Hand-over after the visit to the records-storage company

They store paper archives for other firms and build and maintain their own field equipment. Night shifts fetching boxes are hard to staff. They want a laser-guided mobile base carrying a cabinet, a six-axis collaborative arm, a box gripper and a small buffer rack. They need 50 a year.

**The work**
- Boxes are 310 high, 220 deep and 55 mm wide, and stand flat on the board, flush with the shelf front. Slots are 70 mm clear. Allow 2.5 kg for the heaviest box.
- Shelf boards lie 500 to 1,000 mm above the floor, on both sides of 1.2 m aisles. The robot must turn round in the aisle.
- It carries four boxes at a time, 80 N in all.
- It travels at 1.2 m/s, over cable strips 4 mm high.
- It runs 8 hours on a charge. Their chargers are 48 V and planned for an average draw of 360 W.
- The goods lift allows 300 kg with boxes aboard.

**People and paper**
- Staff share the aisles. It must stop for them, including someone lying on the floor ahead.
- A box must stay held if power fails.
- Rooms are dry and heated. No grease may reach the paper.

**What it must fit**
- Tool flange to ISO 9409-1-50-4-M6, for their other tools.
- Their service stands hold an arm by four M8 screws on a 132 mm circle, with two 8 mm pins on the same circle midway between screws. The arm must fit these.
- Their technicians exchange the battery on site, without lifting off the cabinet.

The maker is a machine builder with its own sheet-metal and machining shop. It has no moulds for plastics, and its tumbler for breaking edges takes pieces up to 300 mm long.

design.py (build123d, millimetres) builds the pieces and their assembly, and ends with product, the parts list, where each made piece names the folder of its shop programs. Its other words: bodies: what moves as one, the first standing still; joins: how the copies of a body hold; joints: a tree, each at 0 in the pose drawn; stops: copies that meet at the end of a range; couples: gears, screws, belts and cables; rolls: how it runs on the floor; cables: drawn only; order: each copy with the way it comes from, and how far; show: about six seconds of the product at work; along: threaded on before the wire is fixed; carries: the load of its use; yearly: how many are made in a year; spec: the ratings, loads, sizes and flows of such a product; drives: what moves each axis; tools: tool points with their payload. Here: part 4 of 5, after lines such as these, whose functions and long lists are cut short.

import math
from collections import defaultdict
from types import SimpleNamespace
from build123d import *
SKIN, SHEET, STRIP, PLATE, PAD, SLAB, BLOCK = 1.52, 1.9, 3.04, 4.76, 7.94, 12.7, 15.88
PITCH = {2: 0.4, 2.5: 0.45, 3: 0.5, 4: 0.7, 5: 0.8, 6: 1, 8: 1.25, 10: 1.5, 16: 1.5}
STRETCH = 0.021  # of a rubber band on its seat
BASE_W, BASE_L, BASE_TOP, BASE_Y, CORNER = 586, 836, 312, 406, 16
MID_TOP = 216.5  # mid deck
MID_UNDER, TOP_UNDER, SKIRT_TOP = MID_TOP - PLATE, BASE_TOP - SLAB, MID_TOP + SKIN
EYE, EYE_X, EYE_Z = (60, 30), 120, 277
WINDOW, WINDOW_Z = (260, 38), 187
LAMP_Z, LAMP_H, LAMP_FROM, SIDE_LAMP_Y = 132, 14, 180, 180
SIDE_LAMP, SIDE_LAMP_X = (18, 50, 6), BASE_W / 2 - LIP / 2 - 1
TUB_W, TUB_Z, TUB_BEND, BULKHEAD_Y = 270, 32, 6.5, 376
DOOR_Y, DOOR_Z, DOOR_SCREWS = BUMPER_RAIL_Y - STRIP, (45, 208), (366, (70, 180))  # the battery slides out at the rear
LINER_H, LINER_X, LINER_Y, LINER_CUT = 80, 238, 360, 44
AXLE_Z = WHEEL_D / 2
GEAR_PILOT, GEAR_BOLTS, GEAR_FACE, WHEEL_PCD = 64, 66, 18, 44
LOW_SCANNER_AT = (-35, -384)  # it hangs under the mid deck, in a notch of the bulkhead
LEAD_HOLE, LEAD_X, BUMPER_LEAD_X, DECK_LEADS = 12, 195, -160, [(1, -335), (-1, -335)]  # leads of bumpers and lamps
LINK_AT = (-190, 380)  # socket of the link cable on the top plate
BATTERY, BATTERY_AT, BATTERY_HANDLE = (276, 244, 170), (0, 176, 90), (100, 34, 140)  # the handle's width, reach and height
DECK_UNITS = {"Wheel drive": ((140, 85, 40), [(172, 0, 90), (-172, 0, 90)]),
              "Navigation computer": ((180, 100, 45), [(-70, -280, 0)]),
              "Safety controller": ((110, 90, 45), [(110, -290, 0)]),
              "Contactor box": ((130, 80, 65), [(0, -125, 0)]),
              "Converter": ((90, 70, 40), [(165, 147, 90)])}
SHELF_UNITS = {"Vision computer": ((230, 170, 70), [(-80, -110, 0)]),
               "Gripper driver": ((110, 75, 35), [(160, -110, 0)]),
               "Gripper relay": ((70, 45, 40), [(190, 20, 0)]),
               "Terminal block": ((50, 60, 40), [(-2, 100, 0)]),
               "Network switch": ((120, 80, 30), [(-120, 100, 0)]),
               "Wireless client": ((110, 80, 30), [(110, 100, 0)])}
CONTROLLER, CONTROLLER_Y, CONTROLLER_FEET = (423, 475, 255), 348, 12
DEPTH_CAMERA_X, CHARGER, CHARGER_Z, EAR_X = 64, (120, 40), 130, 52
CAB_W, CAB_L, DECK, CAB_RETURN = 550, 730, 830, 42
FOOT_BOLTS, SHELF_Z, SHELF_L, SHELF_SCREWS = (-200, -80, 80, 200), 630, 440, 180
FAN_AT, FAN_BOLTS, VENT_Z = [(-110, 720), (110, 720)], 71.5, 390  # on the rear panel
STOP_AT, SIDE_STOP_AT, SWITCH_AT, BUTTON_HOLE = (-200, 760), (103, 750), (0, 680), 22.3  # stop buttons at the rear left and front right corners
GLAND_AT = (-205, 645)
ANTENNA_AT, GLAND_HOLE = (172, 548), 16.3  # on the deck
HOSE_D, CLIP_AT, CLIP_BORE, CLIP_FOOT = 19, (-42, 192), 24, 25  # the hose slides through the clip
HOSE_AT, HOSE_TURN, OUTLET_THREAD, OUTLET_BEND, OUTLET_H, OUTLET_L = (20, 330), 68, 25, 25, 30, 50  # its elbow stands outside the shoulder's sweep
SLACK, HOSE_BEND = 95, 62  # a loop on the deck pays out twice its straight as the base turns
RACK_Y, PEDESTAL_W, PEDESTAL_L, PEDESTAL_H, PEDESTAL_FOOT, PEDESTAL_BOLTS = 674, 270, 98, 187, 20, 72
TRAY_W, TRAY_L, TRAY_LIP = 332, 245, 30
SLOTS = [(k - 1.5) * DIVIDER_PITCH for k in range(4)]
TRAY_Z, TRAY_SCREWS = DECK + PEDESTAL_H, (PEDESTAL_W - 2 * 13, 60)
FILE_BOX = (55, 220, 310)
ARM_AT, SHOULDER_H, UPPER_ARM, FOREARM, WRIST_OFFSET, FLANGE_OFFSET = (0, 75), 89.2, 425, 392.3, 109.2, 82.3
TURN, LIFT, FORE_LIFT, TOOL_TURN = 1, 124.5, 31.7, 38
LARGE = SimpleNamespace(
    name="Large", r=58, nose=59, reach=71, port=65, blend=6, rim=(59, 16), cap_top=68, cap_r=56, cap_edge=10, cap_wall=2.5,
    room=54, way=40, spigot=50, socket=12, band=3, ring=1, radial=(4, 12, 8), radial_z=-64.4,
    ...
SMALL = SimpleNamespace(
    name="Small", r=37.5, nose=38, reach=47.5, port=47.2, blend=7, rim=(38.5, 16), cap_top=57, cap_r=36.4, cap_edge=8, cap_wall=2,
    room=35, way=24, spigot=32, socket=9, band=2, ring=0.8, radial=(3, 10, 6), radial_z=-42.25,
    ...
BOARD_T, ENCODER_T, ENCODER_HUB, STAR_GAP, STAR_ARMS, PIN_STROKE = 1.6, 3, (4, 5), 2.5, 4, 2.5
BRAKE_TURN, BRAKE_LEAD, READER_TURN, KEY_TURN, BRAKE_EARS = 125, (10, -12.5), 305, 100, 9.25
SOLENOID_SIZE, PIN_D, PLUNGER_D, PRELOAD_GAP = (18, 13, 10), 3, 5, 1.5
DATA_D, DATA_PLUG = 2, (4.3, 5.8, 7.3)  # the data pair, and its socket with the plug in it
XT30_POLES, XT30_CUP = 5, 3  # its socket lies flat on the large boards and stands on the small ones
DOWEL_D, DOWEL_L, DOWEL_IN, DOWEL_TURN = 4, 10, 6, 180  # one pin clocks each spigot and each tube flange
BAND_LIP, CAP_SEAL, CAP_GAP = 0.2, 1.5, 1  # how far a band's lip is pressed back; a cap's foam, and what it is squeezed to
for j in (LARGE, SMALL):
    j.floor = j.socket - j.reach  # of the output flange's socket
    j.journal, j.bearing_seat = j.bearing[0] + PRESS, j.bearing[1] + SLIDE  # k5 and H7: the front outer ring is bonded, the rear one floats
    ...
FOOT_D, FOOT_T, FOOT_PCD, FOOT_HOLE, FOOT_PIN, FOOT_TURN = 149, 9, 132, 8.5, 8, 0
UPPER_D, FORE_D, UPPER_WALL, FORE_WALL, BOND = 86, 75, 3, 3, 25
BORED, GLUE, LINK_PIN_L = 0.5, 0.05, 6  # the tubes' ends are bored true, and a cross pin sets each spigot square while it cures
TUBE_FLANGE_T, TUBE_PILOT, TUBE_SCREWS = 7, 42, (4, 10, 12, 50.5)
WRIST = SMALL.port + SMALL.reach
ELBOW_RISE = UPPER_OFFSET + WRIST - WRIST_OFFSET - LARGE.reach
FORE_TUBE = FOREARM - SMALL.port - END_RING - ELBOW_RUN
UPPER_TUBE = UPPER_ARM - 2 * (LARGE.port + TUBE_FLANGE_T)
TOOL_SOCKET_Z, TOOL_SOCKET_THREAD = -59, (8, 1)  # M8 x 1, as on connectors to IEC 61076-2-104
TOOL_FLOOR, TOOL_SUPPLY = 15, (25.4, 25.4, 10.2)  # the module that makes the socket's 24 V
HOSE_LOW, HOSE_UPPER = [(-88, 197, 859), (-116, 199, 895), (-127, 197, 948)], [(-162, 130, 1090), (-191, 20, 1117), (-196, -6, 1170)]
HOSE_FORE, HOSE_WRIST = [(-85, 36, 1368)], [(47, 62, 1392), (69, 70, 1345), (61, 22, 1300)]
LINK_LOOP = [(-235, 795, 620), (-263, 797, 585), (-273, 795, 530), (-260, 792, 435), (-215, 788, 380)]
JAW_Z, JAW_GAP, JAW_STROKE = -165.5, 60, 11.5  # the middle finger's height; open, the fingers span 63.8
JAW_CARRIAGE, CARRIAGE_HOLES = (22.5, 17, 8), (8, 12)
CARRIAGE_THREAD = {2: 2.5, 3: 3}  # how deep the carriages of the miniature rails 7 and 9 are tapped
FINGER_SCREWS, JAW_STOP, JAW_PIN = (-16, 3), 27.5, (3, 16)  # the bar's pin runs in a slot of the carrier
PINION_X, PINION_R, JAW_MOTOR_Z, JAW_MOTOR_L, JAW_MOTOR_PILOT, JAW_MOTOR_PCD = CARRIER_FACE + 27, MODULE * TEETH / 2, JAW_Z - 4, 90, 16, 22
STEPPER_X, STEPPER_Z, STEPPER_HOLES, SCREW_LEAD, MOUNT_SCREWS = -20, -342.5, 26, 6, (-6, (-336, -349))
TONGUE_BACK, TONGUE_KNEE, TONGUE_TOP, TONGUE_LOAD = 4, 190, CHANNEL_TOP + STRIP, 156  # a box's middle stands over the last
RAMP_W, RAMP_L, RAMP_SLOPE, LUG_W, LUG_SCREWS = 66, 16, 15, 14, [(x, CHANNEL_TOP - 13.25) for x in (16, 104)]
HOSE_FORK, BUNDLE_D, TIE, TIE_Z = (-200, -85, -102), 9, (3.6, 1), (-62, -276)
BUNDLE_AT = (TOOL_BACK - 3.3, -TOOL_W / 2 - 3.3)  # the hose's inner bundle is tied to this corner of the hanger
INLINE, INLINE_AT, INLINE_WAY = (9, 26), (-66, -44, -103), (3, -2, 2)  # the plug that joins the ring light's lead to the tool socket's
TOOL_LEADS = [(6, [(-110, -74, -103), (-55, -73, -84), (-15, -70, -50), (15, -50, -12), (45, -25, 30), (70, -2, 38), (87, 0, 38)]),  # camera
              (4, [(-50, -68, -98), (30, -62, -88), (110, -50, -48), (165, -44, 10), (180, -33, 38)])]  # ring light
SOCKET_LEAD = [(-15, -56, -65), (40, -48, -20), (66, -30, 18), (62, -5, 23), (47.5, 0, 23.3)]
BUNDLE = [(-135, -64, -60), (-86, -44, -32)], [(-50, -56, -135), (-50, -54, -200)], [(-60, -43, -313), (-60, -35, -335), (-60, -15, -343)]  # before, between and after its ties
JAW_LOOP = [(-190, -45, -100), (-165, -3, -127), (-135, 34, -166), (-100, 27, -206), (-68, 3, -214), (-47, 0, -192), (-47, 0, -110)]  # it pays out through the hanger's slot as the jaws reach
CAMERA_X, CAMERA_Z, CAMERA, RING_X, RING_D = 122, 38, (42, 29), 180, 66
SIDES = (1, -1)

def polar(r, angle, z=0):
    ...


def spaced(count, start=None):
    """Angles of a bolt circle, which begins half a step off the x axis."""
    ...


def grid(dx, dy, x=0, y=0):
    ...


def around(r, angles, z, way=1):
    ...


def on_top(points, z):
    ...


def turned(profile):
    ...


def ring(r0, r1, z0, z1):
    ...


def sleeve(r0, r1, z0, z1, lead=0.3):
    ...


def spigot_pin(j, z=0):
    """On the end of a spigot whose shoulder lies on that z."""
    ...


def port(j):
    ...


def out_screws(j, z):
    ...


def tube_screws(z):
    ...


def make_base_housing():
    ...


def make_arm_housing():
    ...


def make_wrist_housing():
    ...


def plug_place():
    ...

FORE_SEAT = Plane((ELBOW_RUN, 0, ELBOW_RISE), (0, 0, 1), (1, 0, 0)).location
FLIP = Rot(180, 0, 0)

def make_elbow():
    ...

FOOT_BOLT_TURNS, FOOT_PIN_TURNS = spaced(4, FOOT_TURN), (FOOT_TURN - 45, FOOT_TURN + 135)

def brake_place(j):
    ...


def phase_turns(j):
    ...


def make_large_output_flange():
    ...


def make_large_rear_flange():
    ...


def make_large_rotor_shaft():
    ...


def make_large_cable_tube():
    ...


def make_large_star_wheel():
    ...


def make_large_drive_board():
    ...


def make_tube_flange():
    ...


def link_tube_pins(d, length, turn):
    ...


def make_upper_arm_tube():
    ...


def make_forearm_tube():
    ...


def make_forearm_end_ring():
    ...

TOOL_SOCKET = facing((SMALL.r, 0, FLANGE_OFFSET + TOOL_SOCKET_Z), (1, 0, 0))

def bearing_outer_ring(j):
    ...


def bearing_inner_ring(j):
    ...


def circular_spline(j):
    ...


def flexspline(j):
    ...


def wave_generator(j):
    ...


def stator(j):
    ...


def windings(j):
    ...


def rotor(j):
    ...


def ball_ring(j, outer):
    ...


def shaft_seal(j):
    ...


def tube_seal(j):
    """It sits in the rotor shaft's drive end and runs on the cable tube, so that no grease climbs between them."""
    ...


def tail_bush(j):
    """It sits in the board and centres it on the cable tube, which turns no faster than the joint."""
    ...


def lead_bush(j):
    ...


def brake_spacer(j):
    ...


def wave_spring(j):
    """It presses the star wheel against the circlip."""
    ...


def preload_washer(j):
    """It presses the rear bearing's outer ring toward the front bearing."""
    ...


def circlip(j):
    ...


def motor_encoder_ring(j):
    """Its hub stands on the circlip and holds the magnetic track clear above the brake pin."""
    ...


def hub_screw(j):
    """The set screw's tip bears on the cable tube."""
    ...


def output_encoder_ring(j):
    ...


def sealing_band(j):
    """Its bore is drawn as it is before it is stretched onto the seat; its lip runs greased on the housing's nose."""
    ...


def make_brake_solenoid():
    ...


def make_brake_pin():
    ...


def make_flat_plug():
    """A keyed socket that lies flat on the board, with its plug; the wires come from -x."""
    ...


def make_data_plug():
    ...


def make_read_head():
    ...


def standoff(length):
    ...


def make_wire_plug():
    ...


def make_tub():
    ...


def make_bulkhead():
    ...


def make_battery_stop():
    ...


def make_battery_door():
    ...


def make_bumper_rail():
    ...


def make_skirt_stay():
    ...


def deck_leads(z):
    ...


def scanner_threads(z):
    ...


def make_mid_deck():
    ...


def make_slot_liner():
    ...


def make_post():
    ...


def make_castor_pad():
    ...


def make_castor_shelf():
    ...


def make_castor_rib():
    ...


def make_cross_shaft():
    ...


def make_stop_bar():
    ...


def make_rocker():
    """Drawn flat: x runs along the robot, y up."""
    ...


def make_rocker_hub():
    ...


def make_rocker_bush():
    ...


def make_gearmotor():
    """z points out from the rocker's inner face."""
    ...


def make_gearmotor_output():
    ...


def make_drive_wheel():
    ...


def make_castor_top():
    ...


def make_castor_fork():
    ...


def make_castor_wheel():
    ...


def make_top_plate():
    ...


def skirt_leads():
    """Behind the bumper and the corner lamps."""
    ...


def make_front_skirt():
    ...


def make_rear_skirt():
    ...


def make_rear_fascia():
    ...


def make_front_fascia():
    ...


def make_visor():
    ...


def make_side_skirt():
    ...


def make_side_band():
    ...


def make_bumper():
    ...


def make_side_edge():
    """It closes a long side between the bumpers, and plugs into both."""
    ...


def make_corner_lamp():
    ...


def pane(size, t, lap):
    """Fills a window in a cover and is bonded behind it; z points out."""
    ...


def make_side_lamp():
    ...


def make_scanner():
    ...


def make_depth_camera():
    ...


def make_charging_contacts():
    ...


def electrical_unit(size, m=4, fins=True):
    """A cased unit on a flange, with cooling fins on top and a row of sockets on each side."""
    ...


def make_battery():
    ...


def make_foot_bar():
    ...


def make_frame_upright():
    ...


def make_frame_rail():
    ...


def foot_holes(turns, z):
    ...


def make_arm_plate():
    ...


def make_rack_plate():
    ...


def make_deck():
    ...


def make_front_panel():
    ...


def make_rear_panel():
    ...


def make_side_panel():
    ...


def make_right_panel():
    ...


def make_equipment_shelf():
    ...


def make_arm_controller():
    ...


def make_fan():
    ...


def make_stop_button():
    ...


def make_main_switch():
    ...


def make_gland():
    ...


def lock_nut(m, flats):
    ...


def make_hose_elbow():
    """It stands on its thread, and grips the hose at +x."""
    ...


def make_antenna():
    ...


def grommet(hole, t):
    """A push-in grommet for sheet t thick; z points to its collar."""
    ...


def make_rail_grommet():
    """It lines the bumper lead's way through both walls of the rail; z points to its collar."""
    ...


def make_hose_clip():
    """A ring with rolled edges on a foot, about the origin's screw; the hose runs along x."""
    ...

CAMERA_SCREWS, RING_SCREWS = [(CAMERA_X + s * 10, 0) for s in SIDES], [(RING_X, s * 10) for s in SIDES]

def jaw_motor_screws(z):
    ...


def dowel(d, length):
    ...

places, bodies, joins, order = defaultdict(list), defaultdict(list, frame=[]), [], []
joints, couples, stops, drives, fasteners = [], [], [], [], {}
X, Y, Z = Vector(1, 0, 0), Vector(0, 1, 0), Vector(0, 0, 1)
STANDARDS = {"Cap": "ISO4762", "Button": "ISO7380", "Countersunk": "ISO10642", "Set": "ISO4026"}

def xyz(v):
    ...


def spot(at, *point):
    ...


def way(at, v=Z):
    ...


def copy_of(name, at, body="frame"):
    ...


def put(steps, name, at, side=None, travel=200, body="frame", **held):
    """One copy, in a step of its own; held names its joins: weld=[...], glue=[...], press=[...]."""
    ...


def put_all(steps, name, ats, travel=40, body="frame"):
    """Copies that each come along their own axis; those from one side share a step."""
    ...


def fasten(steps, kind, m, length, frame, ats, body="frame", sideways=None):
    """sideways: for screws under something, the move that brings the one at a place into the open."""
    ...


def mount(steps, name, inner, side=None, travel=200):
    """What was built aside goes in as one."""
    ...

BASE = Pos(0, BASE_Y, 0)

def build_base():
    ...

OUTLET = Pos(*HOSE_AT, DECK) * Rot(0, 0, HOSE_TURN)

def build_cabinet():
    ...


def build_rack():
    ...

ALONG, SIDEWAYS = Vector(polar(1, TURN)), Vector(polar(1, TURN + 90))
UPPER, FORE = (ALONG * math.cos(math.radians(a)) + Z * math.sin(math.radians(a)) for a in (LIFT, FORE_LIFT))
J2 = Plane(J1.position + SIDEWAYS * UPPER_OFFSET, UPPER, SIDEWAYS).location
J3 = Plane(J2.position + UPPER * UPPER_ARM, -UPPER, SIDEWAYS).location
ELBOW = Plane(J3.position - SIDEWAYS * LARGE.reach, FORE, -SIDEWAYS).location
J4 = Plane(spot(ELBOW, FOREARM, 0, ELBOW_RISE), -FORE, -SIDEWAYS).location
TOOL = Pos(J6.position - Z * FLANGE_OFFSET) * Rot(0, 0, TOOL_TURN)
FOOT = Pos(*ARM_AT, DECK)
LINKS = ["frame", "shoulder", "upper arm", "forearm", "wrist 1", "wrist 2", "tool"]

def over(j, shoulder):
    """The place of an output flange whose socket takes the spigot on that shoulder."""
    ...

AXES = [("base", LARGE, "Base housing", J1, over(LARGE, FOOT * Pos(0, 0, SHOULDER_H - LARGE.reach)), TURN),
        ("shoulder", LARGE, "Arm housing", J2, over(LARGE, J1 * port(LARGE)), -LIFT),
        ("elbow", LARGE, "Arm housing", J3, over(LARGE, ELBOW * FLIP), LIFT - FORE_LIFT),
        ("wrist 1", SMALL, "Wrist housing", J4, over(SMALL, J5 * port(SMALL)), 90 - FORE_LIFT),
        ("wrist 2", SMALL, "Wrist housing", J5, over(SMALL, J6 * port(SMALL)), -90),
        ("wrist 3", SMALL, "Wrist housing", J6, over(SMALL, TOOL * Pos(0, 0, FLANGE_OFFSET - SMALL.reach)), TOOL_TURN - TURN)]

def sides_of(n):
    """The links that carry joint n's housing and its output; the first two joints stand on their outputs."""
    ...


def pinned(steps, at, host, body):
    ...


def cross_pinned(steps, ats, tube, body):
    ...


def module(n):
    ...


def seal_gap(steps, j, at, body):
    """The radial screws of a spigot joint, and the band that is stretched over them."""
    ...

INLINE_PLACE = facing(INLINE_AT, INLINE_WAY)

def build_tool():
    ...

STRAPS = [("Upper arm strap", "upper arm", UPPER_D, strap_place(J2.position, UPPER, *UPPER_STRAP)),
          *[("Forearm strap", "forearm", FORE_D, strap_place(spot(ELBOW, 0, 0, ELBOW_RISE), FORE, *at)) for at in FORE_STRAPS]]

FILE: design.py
def build_arm():
    arm, upper, fore = module(0), [], []
    mount(arm, "shoulder joint", module(1), SIDEWAYS, 100)
    seal_gap(arm, LARGE, AXES[1][4], "shoulder")
    ends = [J2 * port(LARGE), J3 * port(LARGE)]
    tube = put(upper, "Upper arm tube", ends[0] * Pos(0, 0, TUBE_FLANGE_T), body="upper arm")
    for end in ends:
        put(upper, "Tube flange", end, -way(end), 60, "upper arm", glue=[tube])
    cross_pinned(upper, [places["Upper arm tube"][0] * at for at in link_tube_pins(UPPER_D, UPPER_TUBE, 0)], tube, "upper arm")
    mount(arm, "upper arm tube", upper, UPPER, 100)
    fasten(arm, "Cap", *TUBE_SCREWS[:2], ends[0], tube_screws(TUBE_FLANGE_T - 3), "upper arm", lambda p: Vector(p.X, p.Y, 40))
    mount(arm, "elbow joint", module(2), UPPER, 100)
    fasten(arm, "Cap", *TUBE_SCREWS[:2], ends[1], tube_screws(TUBE_FLANGE_T - 3), "upper arm", lambda p: Vector(p.X, p.Y, 40))
    elbow, end = put(fore, "Elbow", ELBOW, body="forearm"), over(SMALL, J4 * port(SMALL))
    tube = put(fore, "Forearm tube", ELBOW * FORE_SEAT, FORE, 60, "forearm", glue=[elbow])
    put(fore, "Forearm end ring", end, FORE, 60, "forearm", glue=[tube])
    cross_pinned(fore, [ELBOW * FORE_SEAT * at for at in link_tube_pins(FORE_D, FORE_TUBE, 180)], tube, "forearm")
    pinned(fore, ELBOW * FLIP * spigot_pin(LARGE), elbow, "forearm")
    put(fore, "Wire plug", ELBOW * plug_place(), way(ELBOW * plug_place()), 30, "forearm", press=[elbow])
    mount(arm, "forearm", fore, -SIDEWAYS, 100)
    seal_gap(arm, LARGE, AXES[2][4], "forearm")
    for n, side, gap in ((3, FORE, end), (4, SIDEWAYS, AXES[3][4]), (5, ALONG, AXES[4][4])):
        mount(arm, AXES[n][0] + " joint", module(n), side, 100)
        seal_gap(arm, SMALL, gap, LINKS[n])
    mount(arm, "gripper", build_tool(), -Z, 60)
    seal_gap(arm, SMALL, AXES[5][4], "tool")
    foot = put(order, "Foot", FOOT, Z, 60)
    pinned(order, FOOT * spigot_pin(LARGE, SHOULDER_H - LARGE.reach), foot, "frame")
    put_all(order, "Foot washer", foot_holes(FOOT_BOLT_TURNS, DECK + FOOT_T))
    fasten(order, "Cap", 8, 25, Pos(), foot_holes(FOOT_BOLT_TURNS, DECK + FOOT_T + 1.6))
    for n, (name, j, casting, at, _, _) in enumerate(AXES):  # the caps go on once the wires are plugged in
        put(arm, f"{j.name} cap seal", at, way(at), 70, sides_of(n)[0], glue=[f"{casting}-{places[casting].index(at) + 1}"])
        put(arm, f"{j.name} cap", at, way(at), 70, sides_of(n)[0])
        fasten(arm, "Button", 3, 8, at, around(*j.posts, j.cap_seat + 2), sides_of(n)[0])
    mount(order, "arm", arm, Z, 100)
    seal_gap(order, LARGE, AXES[0][4], "frame")
    for name, body, _, at in STRAPS:
        order.append({"put": [band := copy_of(name, at, body)], "in_place": "wound"})
        joins.append([band, name.replace("strap", "tube-1"), "tie"])


build_base()
build_cabinet()
build_arm()
build_rack()


# ---- Cables
CABLE_BEND = 3.25


def harness(d, corners, finish="black rubber"):
    """A cable through (body, point) corners, each rounded to a little over three diameters."""
    corners = [(body, Vector(p)) for body, p in corners]
    ways = [(b[1] - a[1]).normalized() for a, b in zip(corners, corners[1:])]
    through = [(*corners[0], ways[0])]
    for (body, p), a, b in zip(corners[1:], ways, ways[1:]):
        back = CABLE_BEND * d * math.tan(math.radians(a.get_angle(b)) / 2)
        through += [(body, p, a)] if back < 0.3 else [(body, p - a * back, a), (body, p + b * back, b)]
    through.append((*corners[-1], ways[-1]))
    kept = [t for t, after in zip(through, through[1:] + [None]) if after is None or (after[1] - t[1]).dot(t[2]) > 0.5]
    return {"d": d, "finish": finish, "through": [[body, xyz(p), xyz(w)] for body, p, w in kept]}


def hanging(d, points, finish="black rubber"):
    """A free cable through (body, point) or (body, point, direction)."""
    spots = [Vector(p[1]) for p in points]
    ways = [(b - a).normalized() for a, b in zip(spots, spots[1:])]
    ways = [Vector(p[2]) if len(p) > 2 else a + b for p, a, b in zip(points, ways[:1] + ways, ways + ways[-1:])]
    return {"d": d, "finish": finish, "through": [[p[0], xyz(s), xyz(w.normalized())] for p, s, w in zip(points, spots, ways)]}


def on(body, at, *points):
    return [(body, spot(at, *p)) for p in points]


def from_plug(n, k, pole):
    """From plug k of joint n's board (0 in, 1 out) up under the cap: a power pole, 1 or -1, or the data pair, 0. Gives its frame and height too."""
    _, j, _, at, _, _ = AXES[n]
    low, top = j.board + BOARD_T, j.cap_top - j.cap_wall - (2 if pole else 4.5)
    if pole and j is SMALL:
        frame, points = at * Rot(0, 0, j.power_turns[k]), [(j.power_pins[0] + SIDES[k] * XT30_CUP / 2, -SIDES[k] * pole * XT30_POLES / 2, top)]
    elif pole:
        x, y, z = j.power_r - CABLE_BEND * j.wire, pole * XT30_POLES / 2, low + j.power[2] / 2
        frame, points = at * Rot(0, 0, j.power_turns[k]), [(j.power_r, y, z), (x, y, z), (x, y, top)]
    else:
        frame, points = at * Rot(0, 0, j.data_turns[k]), [(j.data_r, 0, low + DATA_PLUG[2]), (j.data_r, 0, top)]
    return on(sides_of(n)[0], frame, *points), frame, top


def lane(j, pole):
    return pole * ((j.wire + DATA_D) / 2 + 0.1)


def by_tube(n, pole):
    """From the outgoing plug of joint n's board down through its cable tube."""
    _, j, _, _, out_at, _ = AXES[n]
    (held, out), (start, frame, top), y = sides_of(n), from_plug(n, 1, pole), lane(j, pole)
    return start + on(held, frame, (0, y, top), (0, y, j.dome)) + on(out, out_at, (0, y, j.floor + 4))


def by_port(n, pole):
    """From the incoming plug of joint n's board, down through the board's notch, to the middle of its port."""
    _, j, _, at, _, _ = AXES[n]
    (start, _, top), x, y, z, slant = from_plug(n, 0, pole), j.inlet, lane(j, pole), j.board - 10.5, 9.5
    between = [(polar(j.data_r, j.data_turns[0])[0], y, top)] if j is SMALL and not pole else []  # the data pair passes between the two standing plugs
    return start + on(sides_of(n)[0], at, *between, (x, y, top), (x, y, z), (x + slant, y, z - slant), (x + slant, y, 0))


def arm_cables():
    out = [harness(3, on("tool", TOOL, *[(x, 0, TOOL_SOCKET.position.Z) for x in (TOOL_SUPPLY[0] / 2, SMALL.r - 10)]))]
    for pole, finish in ((-1, "red rubber"), (1, "black rubber"), (0, "grey rubber")):
        (big, small), a, plug = [j.wire if pole else DATA_D for j in (LARGE, SMALL)], lane(LARGE, pole), CONTROLLER_Y - CONTROLLER[1] / 2
        bend = on("forearm", ELBOW, (0, -a, ELBOW_RISE / 2), (ELBOW_RISE / 2, -a, ELBOW_RISE), (FOREARM - 90, -a, ELBOW_RISE))
        out += [harness(big, by_tube(0, pole) + on("frame", Pos(*ARM_AT, 0), (0, a, DECK - 60), (a, 0, 520), (a, plug - ARM_AT[1], 520)), finish),
                harness(big, by_port(0, pole) + by_tube(1, pole)[::-1], finish),
                harness(big, by_port(1, pole) + by_port(2, -pole)[::-1], finish),
                harness(small, by_tube(2, pole) + bend + by_port(3, pole)[::-1], finish),
                *[harness(small, by_tube(n, pole) + by_port(n + 1, pole)[::-1], finish) for n in (3, 4)],
                harness(small, by_tube(5, pole) + on("tool", TOOL, (0, lane(SMALL, pole), TOOL_FLOOR + TOOL_SUPPLY[2])), finish)]
    for n, (_, j, _, at, _, _) in enumerate(AXES):
        held = sides_of(n)[0]
        out += [*[harness(j.lead_holes[1] + 0.6, on(held, at, *[polar(j.lead_r, turn, z) for z in (j.stack[1] + j.coil, j.board)]), "red rubber") for turn in phase_turns(j)],
                harness(1.5, on(held, at * brake_place(j), (BRAKE_LEAD[0], -SOLENOID_SIZE[1] / 2, 4), (*BRAKE_LEAD, 4), (*BRAKE_LEAD, j.board - j.dome)), "blue rubber")]
    return out


def socket_of(name, side, slot, k=0, out=24):
    """A socket of an electrical unit, and the corner in front of it."""
    (l, w, h), at = {**DECK_UNITS, **SHELF_UNITS}[name][0], places[name][k]
    return on("frame", at, (slot * l / 4, side * (w / 2 - 2), h / 2), (slot * l / 4, side * (w / 2 + out), h / 2))


def bridged(d, a, b, z, *between):
    """From one socket up to height z, across, and down to another."""
    tops = [("frame", (p.X, p.Y, z)) for p in (a[-1][1], *[spot(BASE, *q, 0) for q in between], b[-1][1])]
    return harness(d, a + tops + b[::-1])


def body_cables():
    inside = lambda *points: on("frame", BASE, *points)
    tray, shelf, rear = TOP_UNDER - 9, SHELF_Z + 100, CONTROLLER_Y + CONTROLLER[1] / 2 - BASE_Y
    pack, wall, low = BATTERY_AT[1] + BATTERY[0] / 2, CAB_L - BASE_Y, MID_TOP + DECK_UNITS["Contactor box"][0][2] / 2
    relay, safety, pilot = (lambda *a, name=name, **k: socket_of(name, *a, **k) for name in ("Contactor box", "Safety controller", "Navigation computer"))
    box = DECK_UNITS["Contactor box"][1][0][1] + DECK_UNITS["Contactor box"][0][1] / 2 - 2
    out = [*[harness(8.5, inside(*[(s * 5 - 75, *p) for p in ((pack, 150), (pack + 32, 150), (pack + 32, low), (100, low))], (s * 5, 20, low), (s * 5, box, low)), finish)
             for s, finish in zip(SIDES, ("red rubber", "black rubber"))],
           harness(14, inside((0, pack, CHARGER_Z), (0, DOOR_Y + STRIP, CHARGER_Z))),
           bridged(5, relay(-1, 1), socket_of("Converter", 1, -1), tray),
           harness(8, relay(1, -1, out=28) + inside((-32.5, -57, tray + 8), (-32.5, 225, tray + 8), (-32.5, 225, 400), (-32.5, rear, 400))),
           bridged(5, socket_of("Converter", 1, 0), safety(1, 1), tray), bridged(5, socket_of("Converter", 1, 1), pilot(1, 1), tray),
           bridged(4, safety(1, -1), relay(-1, 0), tray), bridged(4, safety(1, 0), pilot(1, 0), tray - 10),
           harness(5, pilot(1, 1) + inside((-25, -206, WINDOW_Z), (DEPTH_CAMERA_X, -300, WINDOW_Z), (DEPTH_CAMERA_X, -BULKHEAD_Y - PLATE, WINDOW_Z))),
           harness(4, safety(1, -1, out=48) + inside((45, -197, MID_TOP + 22.5), (45, -197, 170), (LOW_SCANNER_AT[0], -300, 170), (LOW_SCANNER_AT[0], LOW_SCANNER_AT[1] + 26, 170)))]
    for k, (s, name) in enumerate(zip(SIDES, ("left", "right"))):
        drive = lambda slot, **more: socket_of("Wheel drive", s, slot, k, **more)
        diagonal = (s * (LINER_X - LINER_CUT / 2), -s * (LINER_Y - LINER_CUT / 2), MID_TOP + LINER_H - 16)
        scanner = inside((diagonal[0] + 17 * s, diagonal[1] - 21 * s, diagonal[2]), (diagonal[0] - 20 * s, diagonal[1] + 20 * s, diagonal[2]))
        out += [harness(7, relay(1, s, out=50) + drive(-1)[:1]),
                harness(8, drive(0, out=96) + on(f"{name} rocker", BASE, (s * 33.5, 0, AXLE_Z + 40))),
                bridged(4, drive(1), pilot(1, -1), tray - 3),
                bridged(6, socket_of("Wheel drive", -s, -1, k, out=10), safety(1, s), tray - 9, (s * 160, -185)),  # stop, safe torque off and wheel speed
                harness(4, scanner + inside((s * 150, -s * 250, tray), (110, -220, tray), (110, -220, MID_TOP + 22.5)) + safety(1, 0)[:1]),
                harness(3, inside((s * EYE_X, SKIN + 6 - BASE_L / 2, EYE_Z), (s * EYE_X, -340, EYE_Z), (-70, -206, EYE_Z)) + pilot(1, 0)[::-1])]

    def from_skirt(at, hole, aside):
        """In through the skirt, up behind it, and along to a hole in the mid deck."""
        (x, y, z), behind, under = at.position, spot(at, 0, 0, -48), MID_UNDER - 17
        return [("frame", p) for p in ((x, y, z), behind, (x, behind.Y, under), spot(BASE * hole, aside, 0, under))]

    (bumper, *lamps), (right, left) = skirt_leads(), deck_leads(0)
    out += [bridged(3, from_skirt(BASE * bumper, left, 1.6), safety(1, 1), tray),
            *[bridged(3, from_skirt(BASE * lamp, hole, -1.6), pilot(1, 0), tray) for lamp, hole in zip(lamps, (right, left))],
            *[bridged(2.5, inside((s * (SIDE_LAMP_X - SIDE_LAMP[0] / 2), y, MID_TOP + 4), (s * (LINER_X - 16), y, MID_TOP + 4)), pilot(1, 0), tray, (s * (LINER_X - 16), 0.75 * y))
              for s, y in grid(2, 2 * SIDE_LAMP_Y)]]
    unit = lambda name, side, slot: socket_of(name, side, slot)
    down = lambda x: inside((x, rear + 45, shelf), (x, rear + 45, tray))
    out += [bridged(5, unit("Vision computer", 1, 0), unit("Network switch", -1, 0), shelf),
            bridged(5, unit("Network switch", -1, 1), unit("Wireless client", -1, 0), shelf),
            bridged(5, unit("Vision computer", 1, 1), unit("Gripper driver", 1, 0), shelf),
            harness(5, unit("Network switch", 1, 1) + inside((-90, 123, shelf), (-90, rear + 45, shelf), (-90, rear + 45, 480), (-90, rear, 480))),
            harness(5, unit("Network switch", 1, 0) + inside((-120, 123, shelf)) + down(-70) + inside((-115, -206, tray)) + pilot(1, -1)[::-1]),
            harness(7, unit("Terminal block", 1, 0) + inside((-2, 113, shelf), (60, rear + 45, shelf), (60, rear + 45, tray), (106, 169.5, tray)) + socket_of("Converter", 1, 1)[::-1]),
            *[bridged(d, unit("Terminal block", -1, slot), unit(*to), shelf) for d, slot, to in (
                (5, -1, ("Vision computer", 1, -1)), (4, -1, ("Network switch", -1, -1)), (4, 1, ("Wireless client", -1, 1)), (5, 1, ("Gripper relay", -1, -1)))],
            bridged(5, unit("Gripper relay", -1, 1), unit("Gripper driver", 1, -1), shelf),
            harness(4, unit("Gripper relay", 1, 0) + inside((190, 25.5, shelf)) + down(90) + inside((110, -221, tray)) + safety(1, 0)[::-1]),
            harness(3, unit("Wireless client", 1, 1) + inside((137.5, 123, shelf)) + [("frame", (*ANTENNA_AT, z)) for z in (shelf, DECK - 12)]),
            *[harness(d, (start := unit(*source)) + [("frame", (start[1][1].X, start[1][1].Y, shelf))] + on("frame", OUTLET, (0, y, shelf - DECK), (0, y, OUTLET_H), (OUTLET_BEND + 2, y, OUTLET_H)))
              for d, y, source in ((7, -3.4, ("Gripper driver", 1, 1)), (6, 3.4, ("Vision computer", 1, 1)), (4, 0, ("Terminal block", -1, 0)))],
            harness(5, inside((STOP_AT[0], wall - 47, STOP_AT[1]), (STOP_AT[0], rear + 45, STOP_AT[1]), (0, rear + 45, STOP_AT[1]), (0, rear + 45, tray), (82.5, -221, tray)) + safety(1, -1)[::-1]),
            harness(5, [("frame", (x, SIDE_STOP_AT[0], z)) for x, z in ((CAB_W / 2 - 47, SIDE_STOP_AT[1]), (82.5, SIDE_STOP_AT[1]), (82.5, tray))] + inside((82.5, -221, tray)) + safety(1, -1)[::-1]),
            harness(5, inside((0, wall - 47, SWITCH_AT[1]), (20, rear + 45, SWITCH_AT[1]), (20, rear + 45, tray), (-32.5, -189, tray)) + relay(-1, -1)[::-1]),
            harness(5, inside((40, rear, 440), (40, rear + 30, 440), (40, rear + 30, tray), (137.5, -221, tray)) + safety(1, 1)[::-1]),
            *[harness(3, inside((x + 39, wall - SKIN - 25, z), (x + 39, 180, z), (s * 12.5 - 2, 113, z)) + unit("Terminal block", 1, s)[::-1]) for s, (x, z) in zip((-1, 1), FAN_AT)]]
    gland, socket = Vector(GLAND_AT[0], CAB_L, GLAND_AT[1]), spot(BASE, *LINK_AT, BASE_TOP)
    return out + [
        hanging(10, [("frame", gland - Y * 8, Y), ("frame", gland + Y * 25, Y), *[("frame", p) for p in LINK_LOOP], ("frame", socket + Z * 25, -Z), ("frame", socket - Z * 8, -Z)]),
        harness(5, [("frame", gland - Y * 8), ("frame", gland - Y * 50), ("frame", gland + Vector(20, -110, 25)), ("frame", gland + Vector(45, -165, 25))] + unit("Network switch", 1, -1)[::-1]),
        harness(5, inside((*LINK_AT, BASE_TOP - 8), (*LINK_AT, EYE_Z), (-EYE_X, 390, EYE_Z), (-EYE_X, 335, EYE_Z), (-EYE_X, 250, tray), (-115, -206, tray)) + pilot(1, -1)[::-1])]


def outer_cables():
    strapped = [(body, spot(at, (tube + HOSE_D) / 2 + 0.5, 0, 0), way(at)) for _, body, tube, at in STRAPS]
    clip, low, far = Vector(*CLIP_AT, DECK + CLIP_BORE / 2 + 2), HOSE_D / 2 + 0.5, OUTLET_L + SLACK
    loop = [((OUTLET_BEND + 2, 0, OUTLET_H), X), ((OUTLET_L, 0, OUTLET_H), X), ((far, 0, low), X), ((far + HOSE_BEND, -HOSE_BEND, low), -Y), ((far, -2 * HOSE_BEND, low), -X),
            ((-30, -2 * HOSE_BEND, low), -X), ((-30 - HOSE_BEND * 0.87, -1.5 * HOSE_BEND, low), Vector(polar(1, 120)))]
    tool = lambda points: on("tool", TOOL, *points)
    fork, down = tool([HOSE_FORK]), -way(TOOL)
    ties = [[("tool", spot(TOOL, *BUNDLE_AT, z), down)] for z in TIE_Z]
    plug = [("tool", spot(TOOL * INLINE_PLACE, 0, 0, s * INLINE[1] / 2), way(TOOL * INLINE_PLACE)) for s in (-1, 1)]
    motor = [("carrier", spot(TOOL, PINION_X - 13, 0, JAW_MOTOR_Z + JAW_MOTOR_L - 9), way(TOOL, X))]
    return [hanging(HOSE_D, [*[("frame", spot(OUTLET, *p), way(OUTLET, v)) for p, v in loop], ("frame", clip, -X), *[("frame", p) for p in HOSE_LOW], strapped[0],
                             *[("upper arm", p) for p in HOSE_UPPER], strapped[1], *[("forearm", p) for p in HOSE_FORE], strapped[2], *[("wrist 2", p) for p in HOSE_WRIST], *fork]),
            hanging(BUNDLE_D, fork + tool(BUNDLE[0]) + ties[0] + tool(BUNDLE[1]) + ties[1] + tool(BUNDLE[2])),
            hanging(4, fork + plug), hanging(4, plug[1:] + tool(SOCKET_LEAD)), hanging(4, fork + tool(JAW_LOOP) + motor),
            *[hanging(d, fork + tool(points)) for d, points in TOOL_LEADS]]


def reaching(x, y, z, turn):
    """The joints' angles that hold the tool upright at a place."""
    dx, dy = x - ARM_AT[0], y - ARM_AT[1]
    base = math.degrees(math.atan2(dy, dx) - math.asin(WRIST_OFFSET / math.hypot(dx, dy))) - TURN
    out, high = math.sqrt(dx ** 2 + dy ** 2 - WRIST_OFFSET ** 2) - WRIST, z + FLANGE_OFFSET - DECK - SHOULDER_H
    lift = math.atan2(high, out) + math.acos((UPPER_ARM ** 2 + out ** 2 + high ** 2 - FOREARM ** 2) / (2 * UPPER_ARM * math.hypot(out, high)))
    shoulder, wrist = LIFT - math.degrees(lift), FORE_LIFT - math.degrees(math.atan2(high - UPPER_ARM * math.sin(lift), out - UPPER_ARM * math.cos(lift)))
    return dict(zip([axis[0] for axis in AXES], [round(a, 2) for a in (base, shoulder, wrist - shoulder, wrist, 0, turn - TOOL_TURN - base)]))


def at_slot(back):
    """Before the rack's right slot, the tongue level with the tray and its ramp so far from the tray's edge."""
    return reaching(SLOTS[-1], RACK_Y - TRAY_L / 2 - TONGUE_KNEE - RAMP_L - back, TRAY_Z + STRIP - TONGUE_TOP - 0.1, 90)


GRIPPED = round(math.degrees((JAW_GAP - FILE_BOX[0]) / 2 / PINION_R), 1)


# ---- Pieces
AL, STEEL, S355, DC01, SHEET_AL, SPRINGY = "aluminium 6061-T6", "mild steel S235", "structural steel S355", "steel DC01", "aluminium 5052-H32", "stainless spring steel 301"
WHITE, BLACK, GREY, BLUE, BRIGHT, MATT = "#e3e5e0 paint", "black paint", "#55585a paint", "#7fa6bd plastic", "aluminium", "#b9bdb9 anodised aluminium"
MADE = {
    "Tub": (STEEL, BLACK), "Bulkhead": (STEEL, BLACK), "Battery stop": (STEEL, BLACK), "Battery door": (STEEL, BLACK),
    "Cross shaft": (S355, BLACK), "Stop bar": (S355, BLACK), "Castor shelf": (STEEL, BLACK),
    "Castor rib": (STEEL, BLACK), "Mid deck": (STEEL, BLACK), "Post": (STEEL, BLACK), "Slot liner": (DC01, BLACK),
    "Rocker": (STEEL, BLACK), "Rocker hub": (STEEL, BLACK), "Castor pad": (STEEL, BLACK), "Top plate": (AL, BLACK),
    "Front skirt": (DC01, WHITE), "Rear skirt": (DC01, WHITE), "Side skirt": (DC01, WHITE), "Side band": (DC01, WHITE), "Front fascia": (DC01, BLACK), "Rear fascia": (DC01, BLACK),
    "Foot bar": (STEEL, WHITE), "Frame upright": (STEEL, WHITE), "Frame rail": (STEEL, WHITE), "Arm plate": (STEEL, WHITE), "Rack plate": (STEEL, WHITE),
    "Equipment shelf": ("galvanised steel DX51D", "zinc steel"), "Front panel": (DC01, WHITE), "Rear panel": (DC01, WHITE), "Side panel": (DC01, WHITE), "Deck": (DC01, WHITE),
    "Pedestal side": (DC01, WHITE), "Pedestal face": (DC01, WHITE), "Tray": (DC01, WHITE), "Divider": (DC01, WHITE), "Box guide": ("acetal (POM)", "#e3e5e0 plastic"),
    "Foot": (AL, BRIGHT), "Base housing": ("aluminium A356", GREY), "Arm housing": ("aluminium A356", GREY), "Wrist housing": ("aluminium A356", GREY), "Elbow": ("aluminium A356", GREY),
    "Tube flange": (AL, BRIGHT), "Upper arm tube": (AL, BRIGHT), "Forearm tube": (AL, BRIGHT), "Forearm end ring": (AL, BRIGHT), "Tool flange": (AL, BRIGHT),
    **{f"{j.name} {what}": spec for j in (LARGE, SMALL) for what, spec in {
        "output flange": (AL, BRIGHT), "rear flange": (AL, BRIGHT), "rotor shaft": ("steel C45", "steel"), "cable tube": ("stainless steel 304", "stainless steel"),
        "star wheel": (SPRINGY, "stainless steel"), "drive board": ("FR4", "green"), "cap": ("PA12", BLUE)}.items()},
    "Tool plate": (AL, MATT), "Centring ring": (AL, MATT), "Hanger": (AL, MATT), "Gusset": (SHEET_AL, MATT), "Foot channel": (SHEET_AL, MATT), "Stepper mount": (SHEET_AL, MATT),
    "Slider": (AL, MATT), "Tongue": (SHEET_AL, MATT), "Jaw motor bracket": (AL, MATT), "Camera block": (AL, MATT),
    "Jaw bar": (AL, MATT), "Finger": (SPRINGY, "stainless steel"), "Pinion": ("steel C45", "blackened steel"), "Rack": ("steel C45", "blackened steel"),
    "Jaw carrier": (SHEET_AL, MATT), "Bumper rail": (STEEL, BLACK), "Skirt stay": (STEEL, BLACK), "Right panel": (DC01, WHITE), "Visor": ("acrylic", "#17181a plastic"), "Rail shield": ("acrylic", "#17181a plastic")}


def thread(m, at, depth, male=False, pitch=None):
    return {"male": male, "d": m, "pitch": pitch or PITCH[m], "from": xyz(at.position), "to": xyz(spot(at, 0, 0, -depth))}


def bought(name, material, finish, grams, *threads, **more):
    """threads: (size, places, depth) for each kind of tapped hole."""
    listed = [thread(m, at, depth) for m, ats, depth in threads for at in ats]
    return {"bought": name, "material": material, "finish": finish, "grams": grams, **({"threads": listed} if listed else {}), **more}


def joint_pieces(j, size, motor, bearing, plug, grams):
    gear, g = f"strain wave reducer {size}, high-torque series, 100 to 1, hollow, with crossed roller output bearing", dict(zip(("outer", "inner", "spline", "cup", "wave", "stack", "coils", "rotor", "ball"), grams))
    coil, bore, tube = f"frameless torque motor {motor}, 48 V, 3000 rpm", 2 * j.bearing[0], 2 * j.tube[0]
    return {f"{j.name} {what}": spec for what, spec in {
        "output bearing outer ring": bought(gear, "bearing steel", "grey steel", g["outer"]),
        "output bearing inner ring": bought(gear, "bearing steel", "bright steel", g["inner"], (j.out_screws[0], out_screws(j, j.face), 2 * j.out_screws[0])),
        "circular spline": bought(gear, "cast iron", "grey steel", g["spline"]), "flexspline": bought(gear, "alloy steel", "bright steel", g["cup"]),
        "wave generator": bought(gear, "bearing steel", "bright steel", g["wave"]),
        "stator": bought(coil + ", stator", "laminated silicon steel", "steel", g["stack"]), "windings": bought(coil + ", stator", "copper, potted", "copper", g["coils"]),
        "rotor": bought(coil + ", rotor", "steel ring with neodymium magnets", "nickel", g["rotor"]),
        "bearing outer ring": bought(bearing, "bearing steel", "steel", 0.65 * g["ball"]), "bearing inner ring": bought(bearing, "bearing steel", "steel", 0.35 * g["ball"]),
        "shaft seal": bought(f"rotary shaft seal {bore:g} x {2 * j.seal[0]:g} x {j.seal[1]}, NBR", "rubber NBR", "black rubber", bore / 10),
        "tube seal": bought(f"rotary shaft seal, narrow series G, {tube:g} x {2 * j.tube_seal[0]:g} x {j.tube_seal[1]}, NBR", "rubber NBR", "black rubber", tube / 12),
        "tail bush": bought(f"plain collar bush {tube:g} x {2 * j.bush} x {BOARD_T + 1:g}, self-lubricating nylon", "PA6", "grey plastic", tube / 50),
        "preload washer": bought(f"wave washer for a {2 * j.bearing[1]} bearing seat, free height 3, {j.preload} N at 1.5", "spring steel", "blackened steel", bore / 50, flexible=True),
        "power plug": bought(plug, "PA6 and brass", "yellow plastic", 2.6),
        "cap seal": bought(f"self-adhesive foam sealing tape, closed cell, {j.r - j.room - 0.5:g} x {CAP_SEAL}, laid in a ring", "foam", "black rubber", j.r / 150),
        "lead bush": bought(f"insulating bush with collar, nylon, {j.lead_bush[0]} x {j.lead_bush[1] - 0.1:.1f} x {j.dome - j.recess}", "PA6", "white plastic", j.lead_bush[1] ** 3 / 1000),
        "brake spacer": bought(f"shim ring {bore:g} x {bore + 3:g} x 2", "steel", "steel", bore / 20),
        "wave spring": bought(f"nested wave spring for shaft {bore:g}, free height 3.4, {j.clutch} N at 2.5", "spring steel", "blackened steel", bore / 30, flexible=True),
        "circlip": bought(f"shaft circlip DIN 471 {bore:g} x {j.clip.t:g}, groove {j.clip.groove:g} x {j.clip.slot:g}", "spring steel", "blackened steel", bore ** 2 / 300),
        "motor encoder ring": bought(f"magnetic encoder ring {2 * j.encoder:g} x {bore:g} on a hub, incremental", "steel", "black", j.encoder / 2),
        "output encoder ring": bought(f"magnetic encoder ring {2 * j.encoder:g} x {tube:g} on a hub, absolute 18 bit", "steel", "black", j.encoder * 1.2,
                                      (3, [hub_screw(j)], ENCODER_HUB[0])),
        "band": bought(f"sealing band with a face lip, rubber, {2 * (j.r - j.band) * (1 - STRETCH):.0f} inside before it is stretched on", "rubber NBR", "black rubber", j.r * j.band / 10)}.items()}


GEARMOTOR = "servo motor 48 V 400 W with brake, encoder and planetary gearbox 20 to 1, flange output"
CASTOR, SOLENOID = "swivel castor for guided vehicles, polyurethane wheel 75, 100 high, 120 kg", "pin brake solenoid 48 V, 30 W to pull and 1 W to hold, with 1 N return spring and hardened pin, stroke 2.5"
JAW_RAIL, TONGUE_GUIDE = "profile rail miniature 7, 72 long, with two carriages", "profile rail and long carriage miniature 9, 205 long"
JAW_MOTOR = "DC gear motor 24 V 8 W with encoder and spring-applied brake, planetary, 28 across, 0.6 N m at 60 rpm, holds 1.5 N m without power"
STEPPER = "lead screw stepper motor NEMA 14, 24 V 1 A, Tr6 x 6, 210 long, screw PTFE-coated to run dry, with acetal nut and spring-applied brake 0.1 N m"
CASED = ("aluminium", "dark grey paint")
BOUGHT = {
    **joint_pieces(LARGE, 25, "85 x 13, 1.4 N m", "thin section bearing 30 x 42 x 7, radial, clearance C3, 2.9 kN",
                   "keyed power socket XT30PW with its plug, 15 A, 30 A peak", (520, 340, 195, 84, 126, 164, 168, 120, 26)),
    **joint_pieces(SMALL, 14, "50 x 8, 0.25 N m", "BEARING 6803", "keyed power socket XT30UPB with its plug, 15 A, 30 A peak", (150, 75, 50, 14, 30, 40, 43, 33, 8)),
    "Brake solenoid": bought(SOLENOID, "steel and copper", "zinc steel", 15), "Brake pin": bought(SOLENOID, "hardened steel", "steel", 1.7),
    "Data plug": bought("keyed signal socket JST GH with its plug, two poles, upright", "PA6 and bronze", "white plastic", 0.2),
    "Tool supply": bought("potted tool interface module: 48 V in, 24 V 0.6 A current-limited out, isolated RS-485", "plastic", "black plastic", 17),
    "Joint pin": {"bought": f"ISO2338 {DOWEL_D}x{DOWEL_L}"}, "Link pin": {"bought": f"ISO2338 {DOWEL_D}x{LINK_PIN_L}"},
    "Jaw stop pin": bought(f"hardened dowel pin {JAW_PIN[0]} m6 x {JAW_PIN[1]}, steel, ISO 8734", "hardened steel, 60 HRC", "ground steel", 0.89),
    "Motor read head": bought("encoder read head, incremental, 3.3 V", "plastic", "black plastic", 0.5),
    "Output read head": bought("encoder read head, absolute, 3.3 V", "plastic", "black plastic", 0.5),
    **{f"Standoff M3x{n}": {**bought(f"male-female hexagon standoff M3 x {n}, 5.5 across flats", "brass", "brass", n / 5),
                            "threads": [thread(3, Pos(0, 0, n), 7), thread(3, Pos(), 8 if n > 17 else 6, True)]} for n in (12, 18, 20)},
    "Wire plug": bought("hole plug 16, rubber", "rubber NBR", "#3c3e40 rubber", 2),
    "Tool socket": {**bought("panel socket M8 x 1, 8 pins, 24 V", "nickel-plated brass", "nickel", 6), "threads": [thread(TOOL_SOCKET_THREAD[0], Pos(), 10, True, TOOL_SOCKET_THREAD[1])]},
    "Upper arm strap": bought("hook-and-loop strap 20 x 400", "fabric", "black fabric", 8), "Forearm strap": bought("hook-and-loop strap 20 x 350", "fabric", "black fabric", 7),
    "Foot pin": {"bought": "ISO2338 8x20"}, "Tool pin": {"bought": "ISO2338 6x14"}, "Foot washer": {"bought": "ISO7089 M8"},
    "Shaft washer": bought("large washer M8, 8.4 x 30 x 2", "steel", "zinc steel", 10),
    "Rocker bush": bought("PTFE-lined collar bush, bore 20, outside 23, 16.5 long", "steel and PTFE", "steel", 15),
    "Wheel gearmotor": bought(GEARMOTOR, "aluminium and steel", BLACK, 3900, (8, on_top(grid(GEAR_BOLTS, GEAR_BOLTS), 0), 14)),
    "Wheel gearmotor output": bought(GEARMOTOR, "steel", "steel", 700, (6, around(WHEEL_PCD / 2, spaced(6), GEAR_FACE), 14)),
    "Drive wheel": bought("polyurethane drive wheel 200 x 45, flange hub, cast iron, 500 kg", "polyurethane on cast iron", "#b8502a rubber", 4200),
    "Castor top": bought(CASTOR, "zinc steel", "zinc steel", 153), "Castor fork": bought(CASTOR, "zinc steel", "zinc steel", 194), "Castor wheel": bought(CASTOR, "polyurethane on nylon", "grey", 87),
    "Battery": bought("lithium-ion battery 48 V 70 Ah, 13 x 14 cells 21700, 80 A and 120 A for 10 s, with pull handle, 80 A fuse, management board, protection, thermistors and a switched charging port", "steel", "blue paint", 21000),
    "Wheel drive": bought("servo drive 48 V, 30 A peak, with stop input, two-channel safe torque off, encoder output and brake output", *CASED, 550),
    "Navigation computer": bought("navigation computer 24 V 25 W", *CASED, 1200), "Safety controller": bought("safety controller 24 V 5 W, two channels, with speed monitor for two encoders", "plastic", "yellow plastic", 450),
    "Contactor box": bought("power distribution box 48 V with two safety contactors and four resettable electronic breakers, 20, 20, 15 and 10 A", "plastic", "grey plastic", 1100),
    "Converter": bought("DC converter 48 V to 24 V 300 W", *CASED, 500), "Vision computer": bought("industrial computer 24 V 60 W, fanless", *CASED, 3000),
    "Gripper driver": bought("stepper and DC motor driver 24 V 3 A, with two brake outputs", *CASED, 250), "Network switch": bought("Ethernet switch 24 V 5 W", *CASED, 350),
    "Gripper relay": bought("safety relay 24 V, two channels, 6 A", "plastic", "yellow plastic", 150),
    "Terminal block": bought("terminal block 24 V with seven fused ways, 1 to 4 A", "plastic", "grey plastic", 130),
    "Antenna": {**bought("puck antenna 2.4 and 5 GHz, M16 stud", "plastic", "black plastic", 70), "threads": [thread(16, Pos(), 12, True)]},
    "Wireless client": bought("wireless client 24 V 6 W", *CASED, 300), "Arm controller": bought("robot arm controller 48 V DC, 25 A peak, with safety inputs", "steel", "light grey paint", 15000),
    "Laser scanner": bought("safety laser scanner 24 V 4 W, 270 degrees", "plastic", "black plastic", 250, (4, [FLIP * at for at in scanner_threads(0)], 8)),
    "Depth camera": bought("depth camera 5 V 3 W", "aluminium", "black paint", 90),
    "Charging contacts": bought("charging contact block 60 V 60 A, two poles", "copper and plastic", "black plastic", 260),

    "Camera window": bought("smoked acrylic window 260 x 38", "acrylic", "#26282a plastic", 48), "Eye display": bought("LED matrix display 5 V 1 W, 60 x 30", "plastic", "#16383c plastic", 18),
    "Corner lamp": bought("flexible LED signal strip 24 V 1 W", "silicone", "dark grey plastic", 6), "Side lamp": bought("LED status lamp 24 V 1 W, self-adhesive, with plug-in lead", "plastic", "#2aa5d8 plastic", 8),
    "Bumper": bought("safety edge 44 x 12 with moulded corners and a socket in each end, 24 V", "rubber EPDM", "#4a4c4e rubber", 380),
    "Side edge": bought("safety edge 44 x 12, 715 long, with a plug in each end, 24 V", "rubber EPDM", "#4a4c4e rubber", 380),
    "Fan": bought("fan 80 x 25, 24 V 2 W", "plastic", "black plastic", 75, (4, on_top(grid(FAN_BOLTS, FAN_BOLTS), 25), 25)),
    "Stop button": {**bought("emergency stop button 22 mm, 40 mm head, twist release, 2 NC", "plastic", "red plastic", 60), "threads": [thread(22, Pos(), 24, True, 1.5)]},
    "Main switch": {**bought("selector switch 22 mm, 2 NO", "plastic", "black plastic", 45), "threads": [thread(22, Pos(), 24, True, 1.5)]},
    "Switch nut": {**bought("ring nut M22 x 1.5", "plastic", "black plastic", 3), "threads": [thread(22, Pos(0, 0, 6), 6, False, 1.5)]},
    "Cable gland": {**bought("cable gland M16 x 1.5", "PA6", "black plastic", 7), "threads": [thread(16, Pos(), 8, True)]},
    "Gland nut": bought("gland lock nut M16 x 1.5", "PA6", "black plastic", 2, (16, [Pos(0, 0, 5)], 5)),
    "Liner grommet": bought("rubber grommet for a 12 hole in 2 mm sheet", "rubber EPDM", "black rubber", 0.8),
    "Rail grommet": bought("sleeve grommet for an 8 hole, 30 long", "rubber EPDM", "black rubber", 1.2),
    "Mid deck grommet": bought("rubber grommet for a 12 hole in 5 mm plate", "rubber EPDM", "black rubber", 1),
    "Hose elbow": {**bought("conduit elbow gland M25 x 1.5, 90 degrees, with grip for a 19 hose", "PA6", "black plastic", 26), "threads": [thread(OUTLET_THREAD, Pos(), 10, True, 1.5)]},
    "Elbow nut": {**bought("gland lock nut M25 x 1.5", "PA6", "black plastic", 3), "threads": [thread(OUTLET_THREAD, Pos(0, 0, 5), 5, False, 1.5)]},
    "Hose clip": bought("hose guide ring 24 with rolled edges, on a foot, stainless", "stainless steel 304", "stainless steel", 18),
    "Cable tie": bought("cable tie 3.6 x 140", "PA6", "black plastic", 0.6, flexible=True), "Inline plug": bought("inline plug and socket M8, 24 V", "nickel-plated brass", "nickel", 8),
    "File box": bought("archive box 310 x 220 x 55, filled", "card", "#b08d5f card", 1500, prop=True),
    "Jaw rail": bought(JAW_RAIL, "bearing steel", "ground steel", 15), "Jaw carriage": bought(JAW_RAIL, "bearing steel", "ground steel", 10, (2, on_top(grid(*CARRIAGE_HOLES), JAW_CARRIAGE[2]), CARRIAGE_THREAD[2])),
    "Tongue rail": bought(TONGUE_GUIDE, "bearing steel", "ground steel", 78), "Tongue carriage": bought(TONGUE_GUIDE, "bearing steel", "ground steel", 26, (3, on_top(grid(16, 15), 10), CARRIAGE_THREAD[3])),
    "Stop collar": bought("aluminium round spacer M3 x 3, plain, outside 6", "aluminium", "aluminium", 0.16),
    "Jaw motor": bought(JAW_MOTOR, "steel", "steel", 211, (3, jaw_motor_screws(0), 5)), "Jaw motor shaft": bought(JAW_MOTOR, "steel C45", "steel", 5),
    "Stepper": bought(STEPPER, "laminated steel", BLACK, 195, (3, on_top(grid(STEPPER_HOLES, STEPPER_HOLES), 0), 4)),
    "Lead screw": bought(STEPPER, "stainless steel 304", "steel", 45), "Lead nut": bought(STEPPER, "acetal (POM)", "white plastic", 1.6),
    "Camera": bought("machine vision camera 29 x 29 with 8 mm lens, Ethernet, 24 V 3 W", "aluminium", BLACK, 130, (3, [Pos(x - CAMERA_X, y, -CAMERA[1] / 2) * FLIP for x, y in CAMERA_SCREWS], 4)),
    "Ring light": bought("LED ring light 66, 24 V 4 W, with foot", "aluminium", MATT, 90, (3, [Pos(0, y, -CAMERA_Z) * FLIP for _, y in RING_SCREWS], 6)),
    **{name: {"bought": f"{STANDARDS[kind]} M{m}x{length}"} for name, (kind, m, length) in fasteners.items()}}


def copies(name, piece):
    return [at * piece for at in places[name]]


if __name__ == "__main__":
    assembly = Compound(children=[
        *copies("Tub", make_tub()),  # Tub
        *copies("Bulkhead", make_bulkhead()),  # Bulkhead
        *copies("Battery stop", make_battery_stop()),  # Battery stop
        *copies("Cross shaft", make_cross_shaft()),  # Cross shaft
        *copies("Stop bar", make_stop_bar()),  # Stop bar
        *copies("Castor shelf", make_castor_shelf()),  # Castor shelf
        *copies("Castor rib", make_castor_rib()),  # Castor rib
        *copies("Bumper rail", make_bumper_rail()),  # Bumper rail
        *copies("Skirt stay", make_skirt_stay()),  # Skirt stay
        *copies("Mid deck", make_mid_deck()),  # Mid deck
        *copies("Post", make_post()),  # Post
        *copies("Slot liner", make_slot_liner()),  # Slot liner
        *copies("Mid deck grommet", grommet(LEAD_HOLE, PLATE)),  # Mid deck grommet
        *copies("Rail grommet", make_rail_grommet()),  # Rail grommet
        *copies("Liner grommet", grommet(LEAD_HOLE, SHEET)),  # Liner grommet
        *copies("Rocker", make_rocker()),  # Rocker
        *copies("Rocker hub", make_rocker_hub()),  # Rocker hub
        *copies("Castor pad", make_castor_pad()),  # Castor pad
        *copies("Rocker bush", make_rocker_bush()),  # Rocker bush
        *copies("Castor top", make_castor_top()),  # Castor top
        *copies("Castor fork", make_castor_fork()),  # Castor fork
        *copies("Castor wheel", make_castor_wheel()),  # Castor wheel
        *copies("Wheel gearmotor", make_gearmotor()),  # Wheel gearmotor
        *copies("Wheel gearmotor output", make_gearmotor_output()),  # Wheel gearmotor output
        *copies("Drive wheel", make_drive_wheel()),  # Drive wheel
        *copies("Shaft washer", turned(ring(4.2, 15, 0, 2))),  # Shaft washer
        *copies("Battery", make_battery()),  # Battery
        *copies("Battery door", make_battery_door()),  # Battery door
        *copies("Wheel drive", electrical_unit(DECK_UNITS["Wheel drive"][0])),  # Wheel drive
        *copies("Navigation computer", electrical_unit(DECK_UNITS["Navigation computer"][0])),  # Navigation computer
        *copies("Safety controller", electrical_unit(DECK_UNITS["Safety controller"][0])),  # Safety controller
        *copies("Contactor box", electrical_unit(DECK_UNITS["Contactor box"][0])),  # Contactor box
        *copies("Converter", electrical_unit(DECK_UNITS["Converter"][0])),  # Converter
        *copies("Depth camera", make_depth_camera()),  # Depth camera
        *copies("Charging contacts", make_charging_contacts()),  # Charging contacts
        *copies("Front skirt", make_front_skirt()),  # Front skirt
        *copies("Camera window", pane(WINDOW, 2, 4)),  # Camera window
        *copies("Corner lamp", make_corner_lamp()),  # Corner lamp
        *copies("Rear skirt", make_rear_skirt()),  # Rear skirt
        *copies("Side skirt", make_side_skirt()),  # Side skirt
        *copies("Bumper", make_bumper()),  # Bumper
        *copies("Side edge", make_side_edge()),  # Side edge
        *copies("Side lamp", make_side_lamp()),  # Side lamp
        *copies("Top plate", make_top_plate()),  # Top plate
        *copies("Laser scanner", make_scanner()),  # Laser scanner
        *copies("Front fascia", make_front_fascia()),  # Front fascia
        *copies("Visor", make_visor()),  # Visor
        *copies("Rear fascia", make_rear_fascia()),  # Rear fascia
        *copies("Side band", make_side_band()),  # Side band
        *copies("Eye display", pane(EYE, 6, 2)),  # Eye display
        *copies("Foot bar", make_foot_bar()),  # Foot bar
        *copies("Frame upright", make_frame_upright()),  # Frame upright
        *copies("Frame rail", make_frame_rail()),  # Frame rail
        *copies("Arm plate", make_arm_plate()),  # Arm plate
        *copies("Rack plate", make_rack_plate()),  # Rack plate
        *copies("Arm controller", make_arm_controller()),  # Arm controller
        *copies("Equipment shelf", make_equipment_shelf()),  # Equipment shelf
        *copies("Vision computer", electrical_unit(SHELF_UNITS["Vision computer"][0], 3)),  # Vision computer
        *copies("Gripper driver", electrical_unit(SHELF_UNITS["Gripper driver"][0], 3)),  # Gripper driver
        *copies("Gripper relay", electrical_unit(SHELF_UNITS["Gripper relay"][0], 3, False)),  # Gripper relay
        *copies("Terminal block", electrical_unit(SHELF_UNITS["Terminal block"][0], 3, False)),  # Terminal block
        *copies("Network switch", electrical_unit(SHELF_UNITS["Network switch"][0], 3)),  # Network switch
        *copies("Wireless client", electrical_unit(SHELF_UNITS["Wireless client"][0], 3)),  # Wireless client
        *copies("Front panel", make_front_panel()),  # Front panel
        *copies("Rear panel", make_rear_panel()),  # Rear panel
        *copies("Fan", make_fan()),  # Fan
        *copies("Stop button", make_stop_button()),  # Stop button
        *copies("Switch nut", turned(sleeve(11, 14.5, 0, 6))),  # Switch nut
        *copies("Main switch", make_main_switch()),  # Main switch
        *copies("Cable gland", make_gland()),  # Cable gland
        *copies("Gland nut", lock_nut(16, 22)),  # Gland nut
        *copies("Side panel", make_side_panel()),  # Side panel
        *copies("Right panel", make_right_panel()),  # Right panel
        *copies("Foot pin", dowel(FOOT_PIN, 20)),  # Foot pin
        *copies("Deck", make_deck()),  # Deck
        *copies("Hose elbow", make_hose_elbow()),  # Hose elbow
        *copies("Elbow nut", lock_nut(OUTLET_THREAD, 32)),  # Elbow nut
        *copies("Antenna", make_antenna()),  # Antenna
        *copies("Hose clip", make_hose_clip()),  # Hose clip
        *copies("Base housing", make_base_housing()),  # Base housing
        *copies("Joint pin", dowel(DOWEL_D, DOWEL_L)),  # Joint pin
        *copies("Large shaft seal", shaft_seal(LARGE)),  # Large shaft seal
        *copies("Large tube seal", tube_seal(LARGE)),  # Large tube seal
        *copies("Large bearing outer ring", ball_ring(LARGE, True)),  # Large bearing outer ring
        *copies("Large bearing inner ring", ball_ring(LARGE, False)),  # Large bearing inner ring
        *copies("Large stator", stator(LARGE)),  # Large stator
        *copies("Large windings", windings(LARGE)),  # Large windings
        *copies("Large rotor shaft", make_large_rotor_shaft()),  # Large rotor shaft
        *copies("Large rotor", rotor(LARGE)),  # Large rotor
        *copies("Large preload washer", preload_washer(LARGE)),  # Large preload washer
        *copies("Large tail bush", tail_bush(LARGE)),  # Large tail bush
        *copies("Large rear flange", make_large_rear_flange()),  # Large rear flange
        *copies("Large lead bush", lead_bush(LARGE)),  # Large lead bush
        *copies("Standoff M3x20", standoff(20)),  # Standoff M3x20
        *copies("Large output bearing outer ring", bearing_outer_ring(LARGE)),  # Large output bearing outer ring
        *copies("Large circular spline", circular_spline(LARGE)),  # Large circular spline
        *copies("Large output bearing inner ring", bearing_inner_ring(LARGE)),  # Large output bearing inner ring
        *copies("Large flexspline", flexspline(LARGE)),  # Large flexspline
        *copies("Large wave generator", wave_generator(LARGE)),  # Large wave generator
        *copies("Large output flange", make_large_output_flange()),  # Large output flange
        *copies("Large cable tube", make_large_cable_tube()),  # Large cable tube
        *copies("Large brake spacer", brake_spacer(LARGE)),  # Large brake spacer
        *copies("Large wave spring", wave_spring(LARGE)),  # Large wave spring
        *copies("Large star wheel", make_large_star_wheel()),  # Large star wheel
        *copies("Large circlip", circlip(LARGE)),  # Large circlip
        *copies("Large motor encoder ring", motor_encoder_ring(LARGE)),  # Large motor encoder ring
        *copies("Brake solenoid", make_brake_solenoid()),  # Brake solenoid
        *copies("Brake pin", make_brake_pin()),  # Brake pin
        *copies("Large drive board", make_large_drive_board()),  # Large drive board
        *copies("Large power plug", make_flat_plug()),  # Large power plug
        *copies("Data plug", make_data_plug()),  # Data plug
        *copies("Motor read head", make_read_head()),  # Motor read head
        *copies("Output read head", make_read_head()),  # Output read head
        *copies("Standoff M3x18", standoff(18)),  # Standoff M3x18
        *copies("Large output encoder ring", output_encoder_ring(LARGE)),  # Large output encoder ring
        *copies("Arm housing", make_arm_housing()),  # Arm housing
        *copies("Large band", sealing_band(LARGE)),  # Large band
        *copies("Upper arm tube", make_upper_arm_tube()),  # Upper arm tube
        *copies("Tube flange", make_tube_flange()),  # Tube flange
        *copies("Link pin", dowel(DOWEL_D, LINK_PIN_L)),  # Link pin
        *copies("Elbow", make_elbow()),  # Elbow
        *copies("Forearm tube", make_forearm_tube()),  # Forearm tube
        *copies("Forearm end ring", make_forearm_end_ring()),  # Forearm end ring
        *copies("Wire plug", make_wire_plug()),  # Wire plug
        *copies("Wrist housing", make_wrist_housing()),  # Wrist housing
        *copies("Small shaft seal", shaft_seal(SMALL)),  # Small shaft seal
